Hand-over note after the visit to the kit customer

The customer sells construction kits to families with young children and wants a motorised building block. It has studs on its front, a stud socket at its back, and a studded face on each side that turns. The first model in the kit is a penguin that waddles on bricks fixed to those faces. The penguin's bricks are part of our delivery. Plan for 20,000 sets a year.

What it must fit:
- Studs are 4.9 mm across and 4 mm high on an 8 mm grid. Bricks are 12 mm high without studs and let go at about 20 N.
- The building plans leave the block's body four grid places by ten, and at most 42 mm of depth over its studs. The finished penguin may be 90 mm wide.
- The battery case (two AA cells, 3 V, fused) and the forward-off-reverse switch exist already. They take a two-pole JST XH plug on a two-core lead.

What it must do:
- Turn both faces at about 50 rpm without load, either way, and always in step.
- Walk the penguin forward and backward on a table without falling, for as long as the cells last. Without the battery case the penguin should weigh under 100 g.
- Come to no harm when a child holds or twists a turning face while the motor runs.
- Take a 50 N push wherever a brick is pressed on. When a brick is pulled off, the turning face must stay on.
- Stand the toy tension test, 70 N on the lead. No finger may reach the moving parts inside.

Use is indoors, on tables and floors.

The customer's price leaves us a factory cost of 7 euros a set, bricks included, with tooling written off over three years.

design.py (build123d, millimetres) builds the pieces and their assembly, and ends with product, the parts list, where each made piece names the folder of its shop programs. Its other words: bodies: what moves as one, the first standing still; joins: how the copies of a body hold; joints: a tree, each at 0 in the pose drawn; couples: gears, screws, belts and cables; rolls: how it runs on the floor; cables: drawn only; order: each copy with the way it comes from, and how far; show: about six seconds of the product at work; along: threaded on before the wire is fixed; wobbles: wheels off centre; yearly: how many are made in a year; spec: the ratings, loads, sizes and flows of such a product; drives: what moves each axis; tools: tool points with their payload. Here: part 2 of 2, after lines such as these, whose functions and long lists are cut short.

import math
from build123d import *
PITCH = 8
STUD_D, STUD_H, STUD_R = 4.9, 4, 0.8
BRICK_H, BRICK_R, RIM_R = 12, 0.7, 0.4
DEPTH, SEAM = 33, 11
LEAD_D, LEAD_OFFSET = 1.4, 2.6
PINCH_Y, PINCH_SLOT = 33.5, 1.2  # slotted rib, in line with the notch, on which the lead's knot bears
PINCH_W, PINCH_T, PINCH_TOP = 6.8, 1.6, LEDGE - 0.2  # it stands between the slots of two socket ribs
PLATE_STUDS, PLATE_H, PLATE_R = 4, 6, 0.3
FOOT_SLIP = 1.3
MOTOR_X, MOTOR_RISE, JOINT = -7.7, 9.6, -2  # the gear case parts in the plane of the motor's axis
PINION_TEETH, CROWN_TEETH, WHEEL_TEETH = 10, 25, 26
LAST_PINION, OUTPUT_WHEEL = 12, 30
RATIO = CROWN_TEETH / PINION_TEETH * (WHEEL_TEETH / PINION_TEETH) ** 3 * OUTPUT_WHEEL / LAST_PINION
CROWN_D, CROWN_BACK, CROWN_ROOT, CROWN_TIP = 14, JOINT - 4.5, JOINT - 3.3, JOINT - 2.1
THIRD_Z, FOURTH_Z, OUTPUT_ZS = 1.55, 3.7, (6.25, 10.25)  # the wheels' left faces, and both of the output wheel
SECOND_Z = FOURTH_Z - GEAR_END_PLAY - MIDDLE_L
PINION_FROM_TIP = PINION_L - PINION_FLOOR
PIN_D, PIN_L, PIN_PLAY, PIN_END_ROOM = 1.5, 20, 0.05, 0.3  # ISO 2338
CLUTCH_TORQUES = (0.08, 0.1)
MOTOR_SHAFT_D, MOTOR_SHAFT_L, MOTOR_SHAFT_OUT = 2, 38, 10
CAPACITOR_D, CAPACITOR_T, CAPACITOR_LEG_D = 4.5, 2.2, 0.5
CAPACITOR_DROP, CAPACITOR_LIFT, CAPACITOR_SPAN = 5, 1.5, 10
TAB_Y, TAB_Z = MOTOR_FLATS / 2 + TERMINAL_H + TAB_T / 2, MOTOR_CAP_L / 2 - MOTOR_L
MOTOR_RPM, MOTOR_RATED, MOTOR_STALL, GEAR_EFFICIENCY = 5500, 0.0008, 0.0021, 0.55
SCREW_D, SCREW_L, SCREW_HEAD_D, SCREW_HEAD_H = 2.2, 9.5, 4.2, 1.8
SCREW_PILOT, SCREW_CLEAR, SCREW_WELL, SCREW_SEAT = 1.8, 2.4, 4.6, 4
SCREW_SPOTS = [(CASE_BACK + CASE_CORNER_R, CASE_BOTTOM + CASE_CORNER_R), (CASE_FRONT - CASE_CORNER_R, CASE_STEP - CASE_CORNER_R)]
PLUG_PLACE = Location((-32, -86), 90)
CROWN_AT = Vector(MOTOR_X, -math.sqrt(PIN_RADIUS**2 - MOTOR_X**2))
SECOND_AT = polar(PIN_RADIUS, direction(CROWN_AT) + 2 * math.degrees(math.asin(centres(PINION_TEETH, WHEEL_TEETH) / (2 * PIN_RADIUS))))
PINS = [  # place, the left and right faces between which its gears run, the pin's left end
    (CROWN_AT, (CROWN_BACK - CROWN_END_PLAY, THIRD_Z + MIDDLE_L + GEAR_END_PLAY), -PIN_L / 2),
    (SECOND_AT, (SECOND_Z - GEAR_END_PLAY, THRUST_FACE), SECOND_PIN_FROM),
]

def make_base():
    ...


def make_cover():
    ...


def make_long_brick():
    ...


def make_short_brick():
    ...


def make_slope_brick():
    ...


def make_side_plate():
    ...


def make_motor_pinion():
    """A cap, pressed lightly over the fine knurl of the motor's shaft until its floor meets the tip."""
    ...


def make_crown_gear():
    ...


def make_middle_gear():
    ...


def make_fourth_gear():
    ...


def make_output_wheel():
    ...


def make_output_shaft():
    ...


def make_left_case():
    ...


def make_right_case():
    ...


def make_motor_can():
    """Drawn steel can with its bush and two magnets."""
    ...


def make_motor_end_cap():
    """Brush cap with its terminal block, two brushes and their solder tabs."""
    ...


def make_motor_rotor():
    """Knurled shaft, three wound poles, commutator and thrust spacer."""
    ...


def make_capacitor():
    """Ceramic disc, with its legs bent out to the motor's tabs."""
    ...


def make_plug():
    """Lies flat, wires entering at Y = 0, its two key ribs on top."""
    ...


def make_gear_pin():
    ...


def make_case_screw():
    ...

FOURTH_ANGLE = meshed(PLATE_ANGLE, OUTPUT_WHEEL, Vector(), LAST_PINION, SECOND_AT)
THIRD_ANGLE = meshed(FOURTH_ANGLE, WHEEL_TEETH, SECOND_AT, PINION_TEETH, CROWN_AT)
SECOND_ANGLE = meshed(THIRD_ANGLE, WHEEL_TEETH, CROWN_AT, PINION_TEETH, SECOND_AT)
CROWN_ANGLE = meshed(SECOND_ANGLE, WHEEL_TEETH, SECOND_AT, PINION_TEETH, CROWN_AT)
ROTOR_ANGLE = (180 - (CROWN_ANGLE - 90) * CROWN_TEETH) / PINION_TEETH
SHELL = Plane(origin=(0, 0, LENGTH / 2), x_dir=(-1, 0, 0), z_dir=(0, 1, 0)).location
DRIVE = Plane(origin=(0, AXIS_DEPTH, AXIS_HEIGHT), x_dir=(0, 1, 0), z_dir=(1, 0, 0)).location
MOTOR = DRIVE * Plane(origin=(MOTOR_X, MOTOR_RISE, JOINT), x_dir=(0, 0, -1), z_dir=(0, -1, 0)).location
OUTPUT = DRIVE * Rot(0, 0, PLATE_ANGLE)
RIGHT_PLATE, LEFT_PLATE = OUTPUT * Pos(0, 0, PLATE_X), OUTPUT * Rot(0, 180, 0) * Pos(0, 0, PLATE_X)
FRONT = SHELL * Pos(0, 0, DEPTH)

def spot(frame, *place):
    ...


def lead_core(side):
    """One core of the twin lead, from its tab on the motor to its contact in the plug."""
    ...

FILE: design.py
if __name__ == "__main__":
    side_plate, long_brick, middle_gear, gear_pin, case_screw = make_side_plate(), make_long_brick(), make_middle_gear(), make_gear_pin(), make_case_screw()
    assembly = Compound(children=[
        SHELL * make_base(),  # Base-1
        SHELL * make_cover(),  # Cover-1
        DRIVE * make_left_case(),  # Left gear case-1
        DRIVE * make_right_case(),  # Right gear case-1
        *[DRIVE * Pos(x, y, JOINT + SCREW_SEAT) * case_screw for x, y in SCREW_SPOTS],  # Case screw
        *[DRIVE * Pos(place.X, place.Y, pin_from) * gear_pin for place, _, pin_from in PINS],  # Gear pin
        MOTOR * make_motor_can(),  # Motor can-1
        MOTOR * make_motor_end_cap(),  # Motor end cap-1
        MOTOR * Rot(0, 0, ROTOR_ANGLE) * make_motor_rotor(),  # Motor rotor-1
        MOTOR * Pos(0, TAB_Y + CAPACITOR_LEG_D / 2 + CAPACITOR_LIFT, TAB_Z + CAPACITOR_DROP) * Rot(-90, 0, 0) * make_capacitor(),  # Capacitor-1
        MOTOR * Pos(0, 0, MOTOR_SHAFT_OUT - PINION_FROM_TIP) * Rot(0, 0, ROTOR_ANGLE) * make_motor_pinion(),  # Motor pinion-1
        DRIVE * Pos(CROWN_AT.X, CROWN_AT.Y, CROWN_BACK) * Rot(0, 0, CROWN_ANGLE) * make_crown_gear(),  # Crown gear-1
        DRIVE * Pos(SECOND_AT.X, SECOND_AT.Y, SECOND_Z) * Rot(0, 0, SECOND_ANGLE) * middle_gear,  # Second gear-1
        DRIVE * Pos(CROWN_AT.X, CROWN_AT.Y, THIRD_Z) * Rot(0, 0, THIRD_ANGLE) * middle_gear,  # Third gear-1
        DRIVE * Pos(SECOND_AT.X, SECOND_AT.Y, FOURTH_Z) * Rot(0, 0, FOURTH_ANGLE) * make_fourth_gear(),  # Fourth gear-1
        OUTPUT * Pos(0, 0, OUTPUT_ZS[0]) * make_output_wheel(),  # Output wheel-1
        OUTPUT * make_output_shaft(),  # Output shaft-1
        RIGHT_PLATE * side_plate,  # Side plate-1
        LEFT_PLATE * side_plate,  # Side plate-2
        RIGHT_PLATE * Pos(PITCH, PITCH, PLATE_H) * Rot(0, 0, 90) * long_brick,  # Yellow long brick-1
        LEFT_PLATE * Pos(PITCH, FOOT_SLIP - 1.5 * PITCH, PLATE_H) * Rot(0, 0, 90) * make_short_brick(),  # Yellow short brick-1
        FRONT * Pos(0, 4 * PITCH) * make_slope_brick(),  # Blue slope brick-1
        FRONT * Pos(-PITCH, PITCH) * Rot(0, 0, 90) * long_brick,  # Blue long brick-1
        FRONT * Pos(PITCH, PITCH) * Rot(0, 0, 90) * long_brick,  # Blue long brick-2
        FRONT * Pos(0, -4 * PITCH) * long_brick,  # Blue long brick-3
        PLUG_PLACE * make_plug(),  # Plug-1
    ])

MOTOR_NAME = "brushed DC motor size 130, 3 V 0.36 A stall, 5500 rpm, knurled shaft"
FIGURE_GRAMS = 78
CHILD_PUSH = 50  # newtons, with which a child presses a brick home
LEAD_PULL = 70  # newtons, the tension test for toys
OUTPUT_SPEED, SHOW_TURN = 6 * MOTOR_RPM / RATIO, 900  # degrees a second, and degrees
X, Y, Z = [1, 0, 0], [0, 1, 0], [0, 0, 1]

product = {
    "name": "Ugoku Block motor module, built as a walking penguin",
    "yearly": 20000,
    "pieces": {
        "Base": {"folder": "base", "material": "ABS", "finish": "white plastic"},
        "Cover": {"folder": "cover", "material": "ABS", "finish": "white plastic"},
        "Side plate": {"folder": "side_plate", "material": "ABS", "finish": "white plastic"},
        "Yellow long brick": {"folder": "long_brick", "material": "ABS", "finish": "#f0c000 plastic"},
        "Yellow short brick": {"folder": "short_brick", "material": "ABS", "finish": "#f0c000 plastic"},
        "Blue long brick": {"folder": "long_brick", "material": "ABS", "finish": "#35b0d8 plastic"},
        "Blue slope brick": {"folder": "slope_brick", "material": "ABS", "finish": "#35b0d8 plastic"},
        "Left gear case": {"folder": "left_case", "material": "ABS", "finish": "#e2d6b4 plastic"},
        "Right gear case": {"folder": "right_case", "material": "ABS", "finish": "#e2d6b4 plastic"},
        "Motor pinion": {"folder": "motor_pinion", "material": "acetal (POM)", "finish": "white plastic"},
        "Crown gear": {"folder": "crown_gear", "material": "PA6", "finish": "#efe8d0 plastic"},
        "Second gear": {"folder": "middle_gear", "material": "acetal (POM)", "finish": "white plastic"},
        "Third gear": {"folder": "middle_gear", "material": "acetal (POM)", "finish": "white plastic"},
        "Fourth gear": {"folder": "fourth_gear", "material": "PA6", "finish": "#efe8d0 plastic"},
        "Output wheel": {"folder": "output_wheel", "material": "acetal (POM)", "finish": "white plastic"},
        "Output shaft": {"folder": "output_shaft", "material": "acetal (POM)", "finish": "white plastic"},
        "Gear pin": {"bought": f"ISO2338 {PIN_D}x{PIN_L}"},
        "Case screw": {"bought": f"TAPPING {SCREW_D}x{SCREW_L}"},
        "Motor can": {"bought": MOTOR_NAME, "material": "steel", "finish": "zinc steel", "grams": 10.5},
        "Motor end cap": {"bought": MOTOR_NAME, "material": "nylon with brass tabs", "finish": "#b03028 plastic", "grams": 1},
        "Motor rotor": {"bought": MOTOR_NAME, "material": "steel", "finish": "copper", "grams": 5.5},
        "Capacitor": {"bought": "ceramic disc capacitor 100 nF 50 V", "material": "ceramic with tinned copper legs", "finish": "#c8802c plastic", "grams": 0.2},
        "Plug": {"bought": "DC power plug JST XHP-2 with crimp contacts, 3 V from the battery case, 3 A", "material": "nylon", "finish": "white plastic", "grams": 0.3},
    },
    "bodies": {
        "frame": ["Base-1", "Cover-1"],
        "plates": ["Output shaft-1", "Output wheel-1", "Side plate-1", "Side plate-2", "Yellow long brick-1", "Yellow short brick-1"],
        "fourth gear": ["Fourth gear-1"],
        "third gear": ["Third gear-1"],
        "second gear": ["Second gear-1"],
        "crown gear": ["Crown gear-1"],
        "rotor": ["Motor rotor-1", "Motor pinion-1"],
    },
    "joins": [
        ["Cover-1", "Base-1", "snap"],
        ["Motor pinion-1", "Motor rotor-1", "press"],
        ["Capacitor-1", "Motor end cap-1", "solder"],
        ["Side plate-1", "Output shaft-1", "snap"],  # goes on with 5 N and is meant to come off only for repair, at about 46 N; a brick lets go at 20 N, but pulled off centre it can put 47 N on the snap
        ["Side plate-2", "Output shaft-1", "snap"],
        # A brick's springy channel walls grip each stud on two sides, not all round
        ["Yellow long brick-1", "Side plate-1", "press"],
        ["Yellow short brick-1", "Side plate-2", "press"],
        ["Blue slope brick-1", "Cover-1", "press"],
        ["Blue long brick-1", "Cover-1", "press"],
        ["Blue long brick-2", "Cover-1", "press"],
        ["Blue long brick-3", "Cover-1", "press"],  # the toe
    ],
    "joints": [
        {"name": "output", "type": "hinge", "on": "frame", "moves": "plates", "at": spot(DRIVE, 0, 0, 0), "axis": X},
        {"name": "fourth", "type": "hinge", "on": "frame", "moves": "fourth gear", "at": spot(DRIVE, SECOND_AT), "axis": X},
        {"name": "third", "type": "hinge", "on": "frame", "moves": "third gear", "at": spot(DRIVE, CROWN_AT), "axis": X},
        {"name": "second", "type": "hinge", "on": "frame", "moves": "second gear", "at": spot(DRIVE, SECOND_AT), "axis": X},
        {"name": "crown", "type": "hinge", "on": "frame", "moves": "crown gear", "at": spot(DRIVE, CROWN_AT), "axis": X},
        {"name": "motor", "type": "hinge", "on": "frame", "moves": "rotor", "at": spot(MOTOR, 0, 0, 0), "axis": Z},
    ],
    "couples": [
        {"follows": "fourth", "drive": "output", "ratio": -OUTPUT_WHEEL / LAST_PINION, "between": ["Fourth gear-1", "Output wheel-1"]},
        {"follows": "third", "drive": "fourth", "ratio": -WHEEL_TEETH / PINION_TEETH, "between": ["Third gear-1", "Fourth gear-1"]},
        {"follows": "second", "drive": "third", "ratio": -WHEEL_TEETH / PINION_TEETH, "between": ["Second gear-1", "Third gear-1"]},
        {"follows": "crown", "drive": "second", "ratio": -WHEEL_TEETH / PINION_TEETH, "between": ["Crown gear-1", "Second gear-1"]},
        {"follows": "motor", "drive": "crown", "ratio": CROWN_TEETH / PINION_TEETH, "between": ["Motor pinion-1", "Crown gear-1"]},
    ],
    # Stalled, the motor would give 0.13 N m at the output; the clutch sets the peak
    "drives": [{"joint": "output", "by": ["Motor can-1", "Motor rotor-1"], "rated": MOTOR_RATED * RATIO * GEAR_EFFICIENCY, "peak": min(CLUTCH_TORQUES), "speed": OUTPUT_SPEED, "brake": False}],
    "tools": [{"on": "Yellow long brick-1", "at": spot(RIGHT_PLATE, 2 * PITCH, 3 * PITCH, PLATE_H + BRICK_H / 2), "payload_kg": FIGURE_GRAMS / 1000}],
    "rolls": {"along": Y, "wheels": [["output", "Yellow long brick-1"], ["output", "Yellow short brick-1"]], "driven_by": "output", "wobbles": True},
    # Supply: one rail of 3 V from two AA cells, 0.1 A walking, 0.3 A as the clutch slips and 0.36 A at the start. The cell case with its
    # fuse and the forward-off-reverse switch, which is the stop, are separate units of the kit and take the plug.
    # Motor: switched directly, through the twin lead (2 x 26 AWG, 2 A) from the plug (3 A) to its two tabs;
    # the capacitor lies across the tabs. There is no driver, brake, encoder, sensor or fan.
    "cables": [lead_core(1), lead_core(-1)],
    "order": [
        {"group": "motor", "steps": [
            {"put": ["Motor can-1", "Motor end cap-1", "Motor rotor-1"]},
            {"put": ["Motor pinion-1"], "from": [0, 0, -1], "travel": 10},
        ]},
        {"group": "drive", "steps": [
            {"put": ["Left gear case-1"]},
            {"put": ["Gear pin-1", "Gear pin-2"], "from": X, "travel": 20},
            {"put": ["Crown gear-1"], "from": X, "travel": 20},
            {"put": ["@motor"], "from": X, "travel": 30},
            {"put": ["Second gear-1"], "from": X, "travel": 20},
            {"put": ["Third gear-1"], "from": X, "travel": 20},
            {"put": ["Fourth gear-1"], "from": X, "travel": 20},
            {"put": ["Output shaft-1"], "from": X, "travel": 40},
            {"put": ["Output wheel-1"], "from": X, "travel": 20},  # then teeth, pins, clutch and journals are greased
            {"put": ["Right gear case-1"], "from": X, "travel": 30},
            {"put": ["Case screw-1", "Case screw-2"], "from": X, "travel": 20},
            {"put": ["Capacitor-1"], "from": Y, "travel": 15},
        ]},
        {"put": ["Base-1"]},
        {"put": ["@drive"], "from": Y, "travel": 30},
        # The lead comes knotted and crimped to its plug. Tabs and slot both face the open side: it is soldered on, and pressed straight down into the slot
        {"put": ["Plug-1"], "from": Z, "travel": 10},
        {"put": ["Cover-1"], "from": Y, "travel": 30},
        {"put": ["Side plate-1"], "from": X, "travel": 15},
        {"put": ["Side plate-2"], "from": [-1, 0, 0], "travel": 15},
        {"put": ["Yellow long brick-1"], "from": X, "travel": 10},
        {"put": ["Yellow short brick-1"], "from": [-1, 0, 0], "travel": 10},
        {"put": ["Blue slope brick-1"], "from": Y, "travel": 10},
        {"put": ["Blue long brick-1"], "from": Y, "travel": 10},
        {"put": ["Blue long brick-2"], "from": Y, "travel": 10},
        {"put": ["Blue long brick-3"], "from": Y, "travel": 10},
    ],
    "show": [{"move": {"output": to}, "seconds": round(SHOW_TURN / OUTPUT_SPEED, 1), "steady": True} for to in (-SHOW_TURN, 0)],
    "spec": {"grams": FIGURE_GRAMS, "volts": 3, "watts": 0.5, "loads": [
        {"joint": "output", "newton_metres": MOTOR_STALL * RATIO * GEAR_EFFICIENCY},
        {"on": "Base-1", "newtons": LEAD_PULL, "way": Z, "at": spot(SHELL, LEAD_OFFSET + LEAD_D, PINCH_Y - PINCH_T / 2, SEAM + LEAD_D)},
        {"on": "Side plate-1", "newtons": CHILD_PUSH, "way": [-1, 0, 0], "at": spot(RIGHT_PLATE, -1.5 * PITCH, PITCH / 2, PLATE_H + STUD_H)},
        {"on": "Cover-1", "newtons": CHILD_PUSH, "way": [0, -1, 0], "at": spot(FRONT, PITCH / 2, -1.5 * PITCH, STUD_H)},
    ]},
}
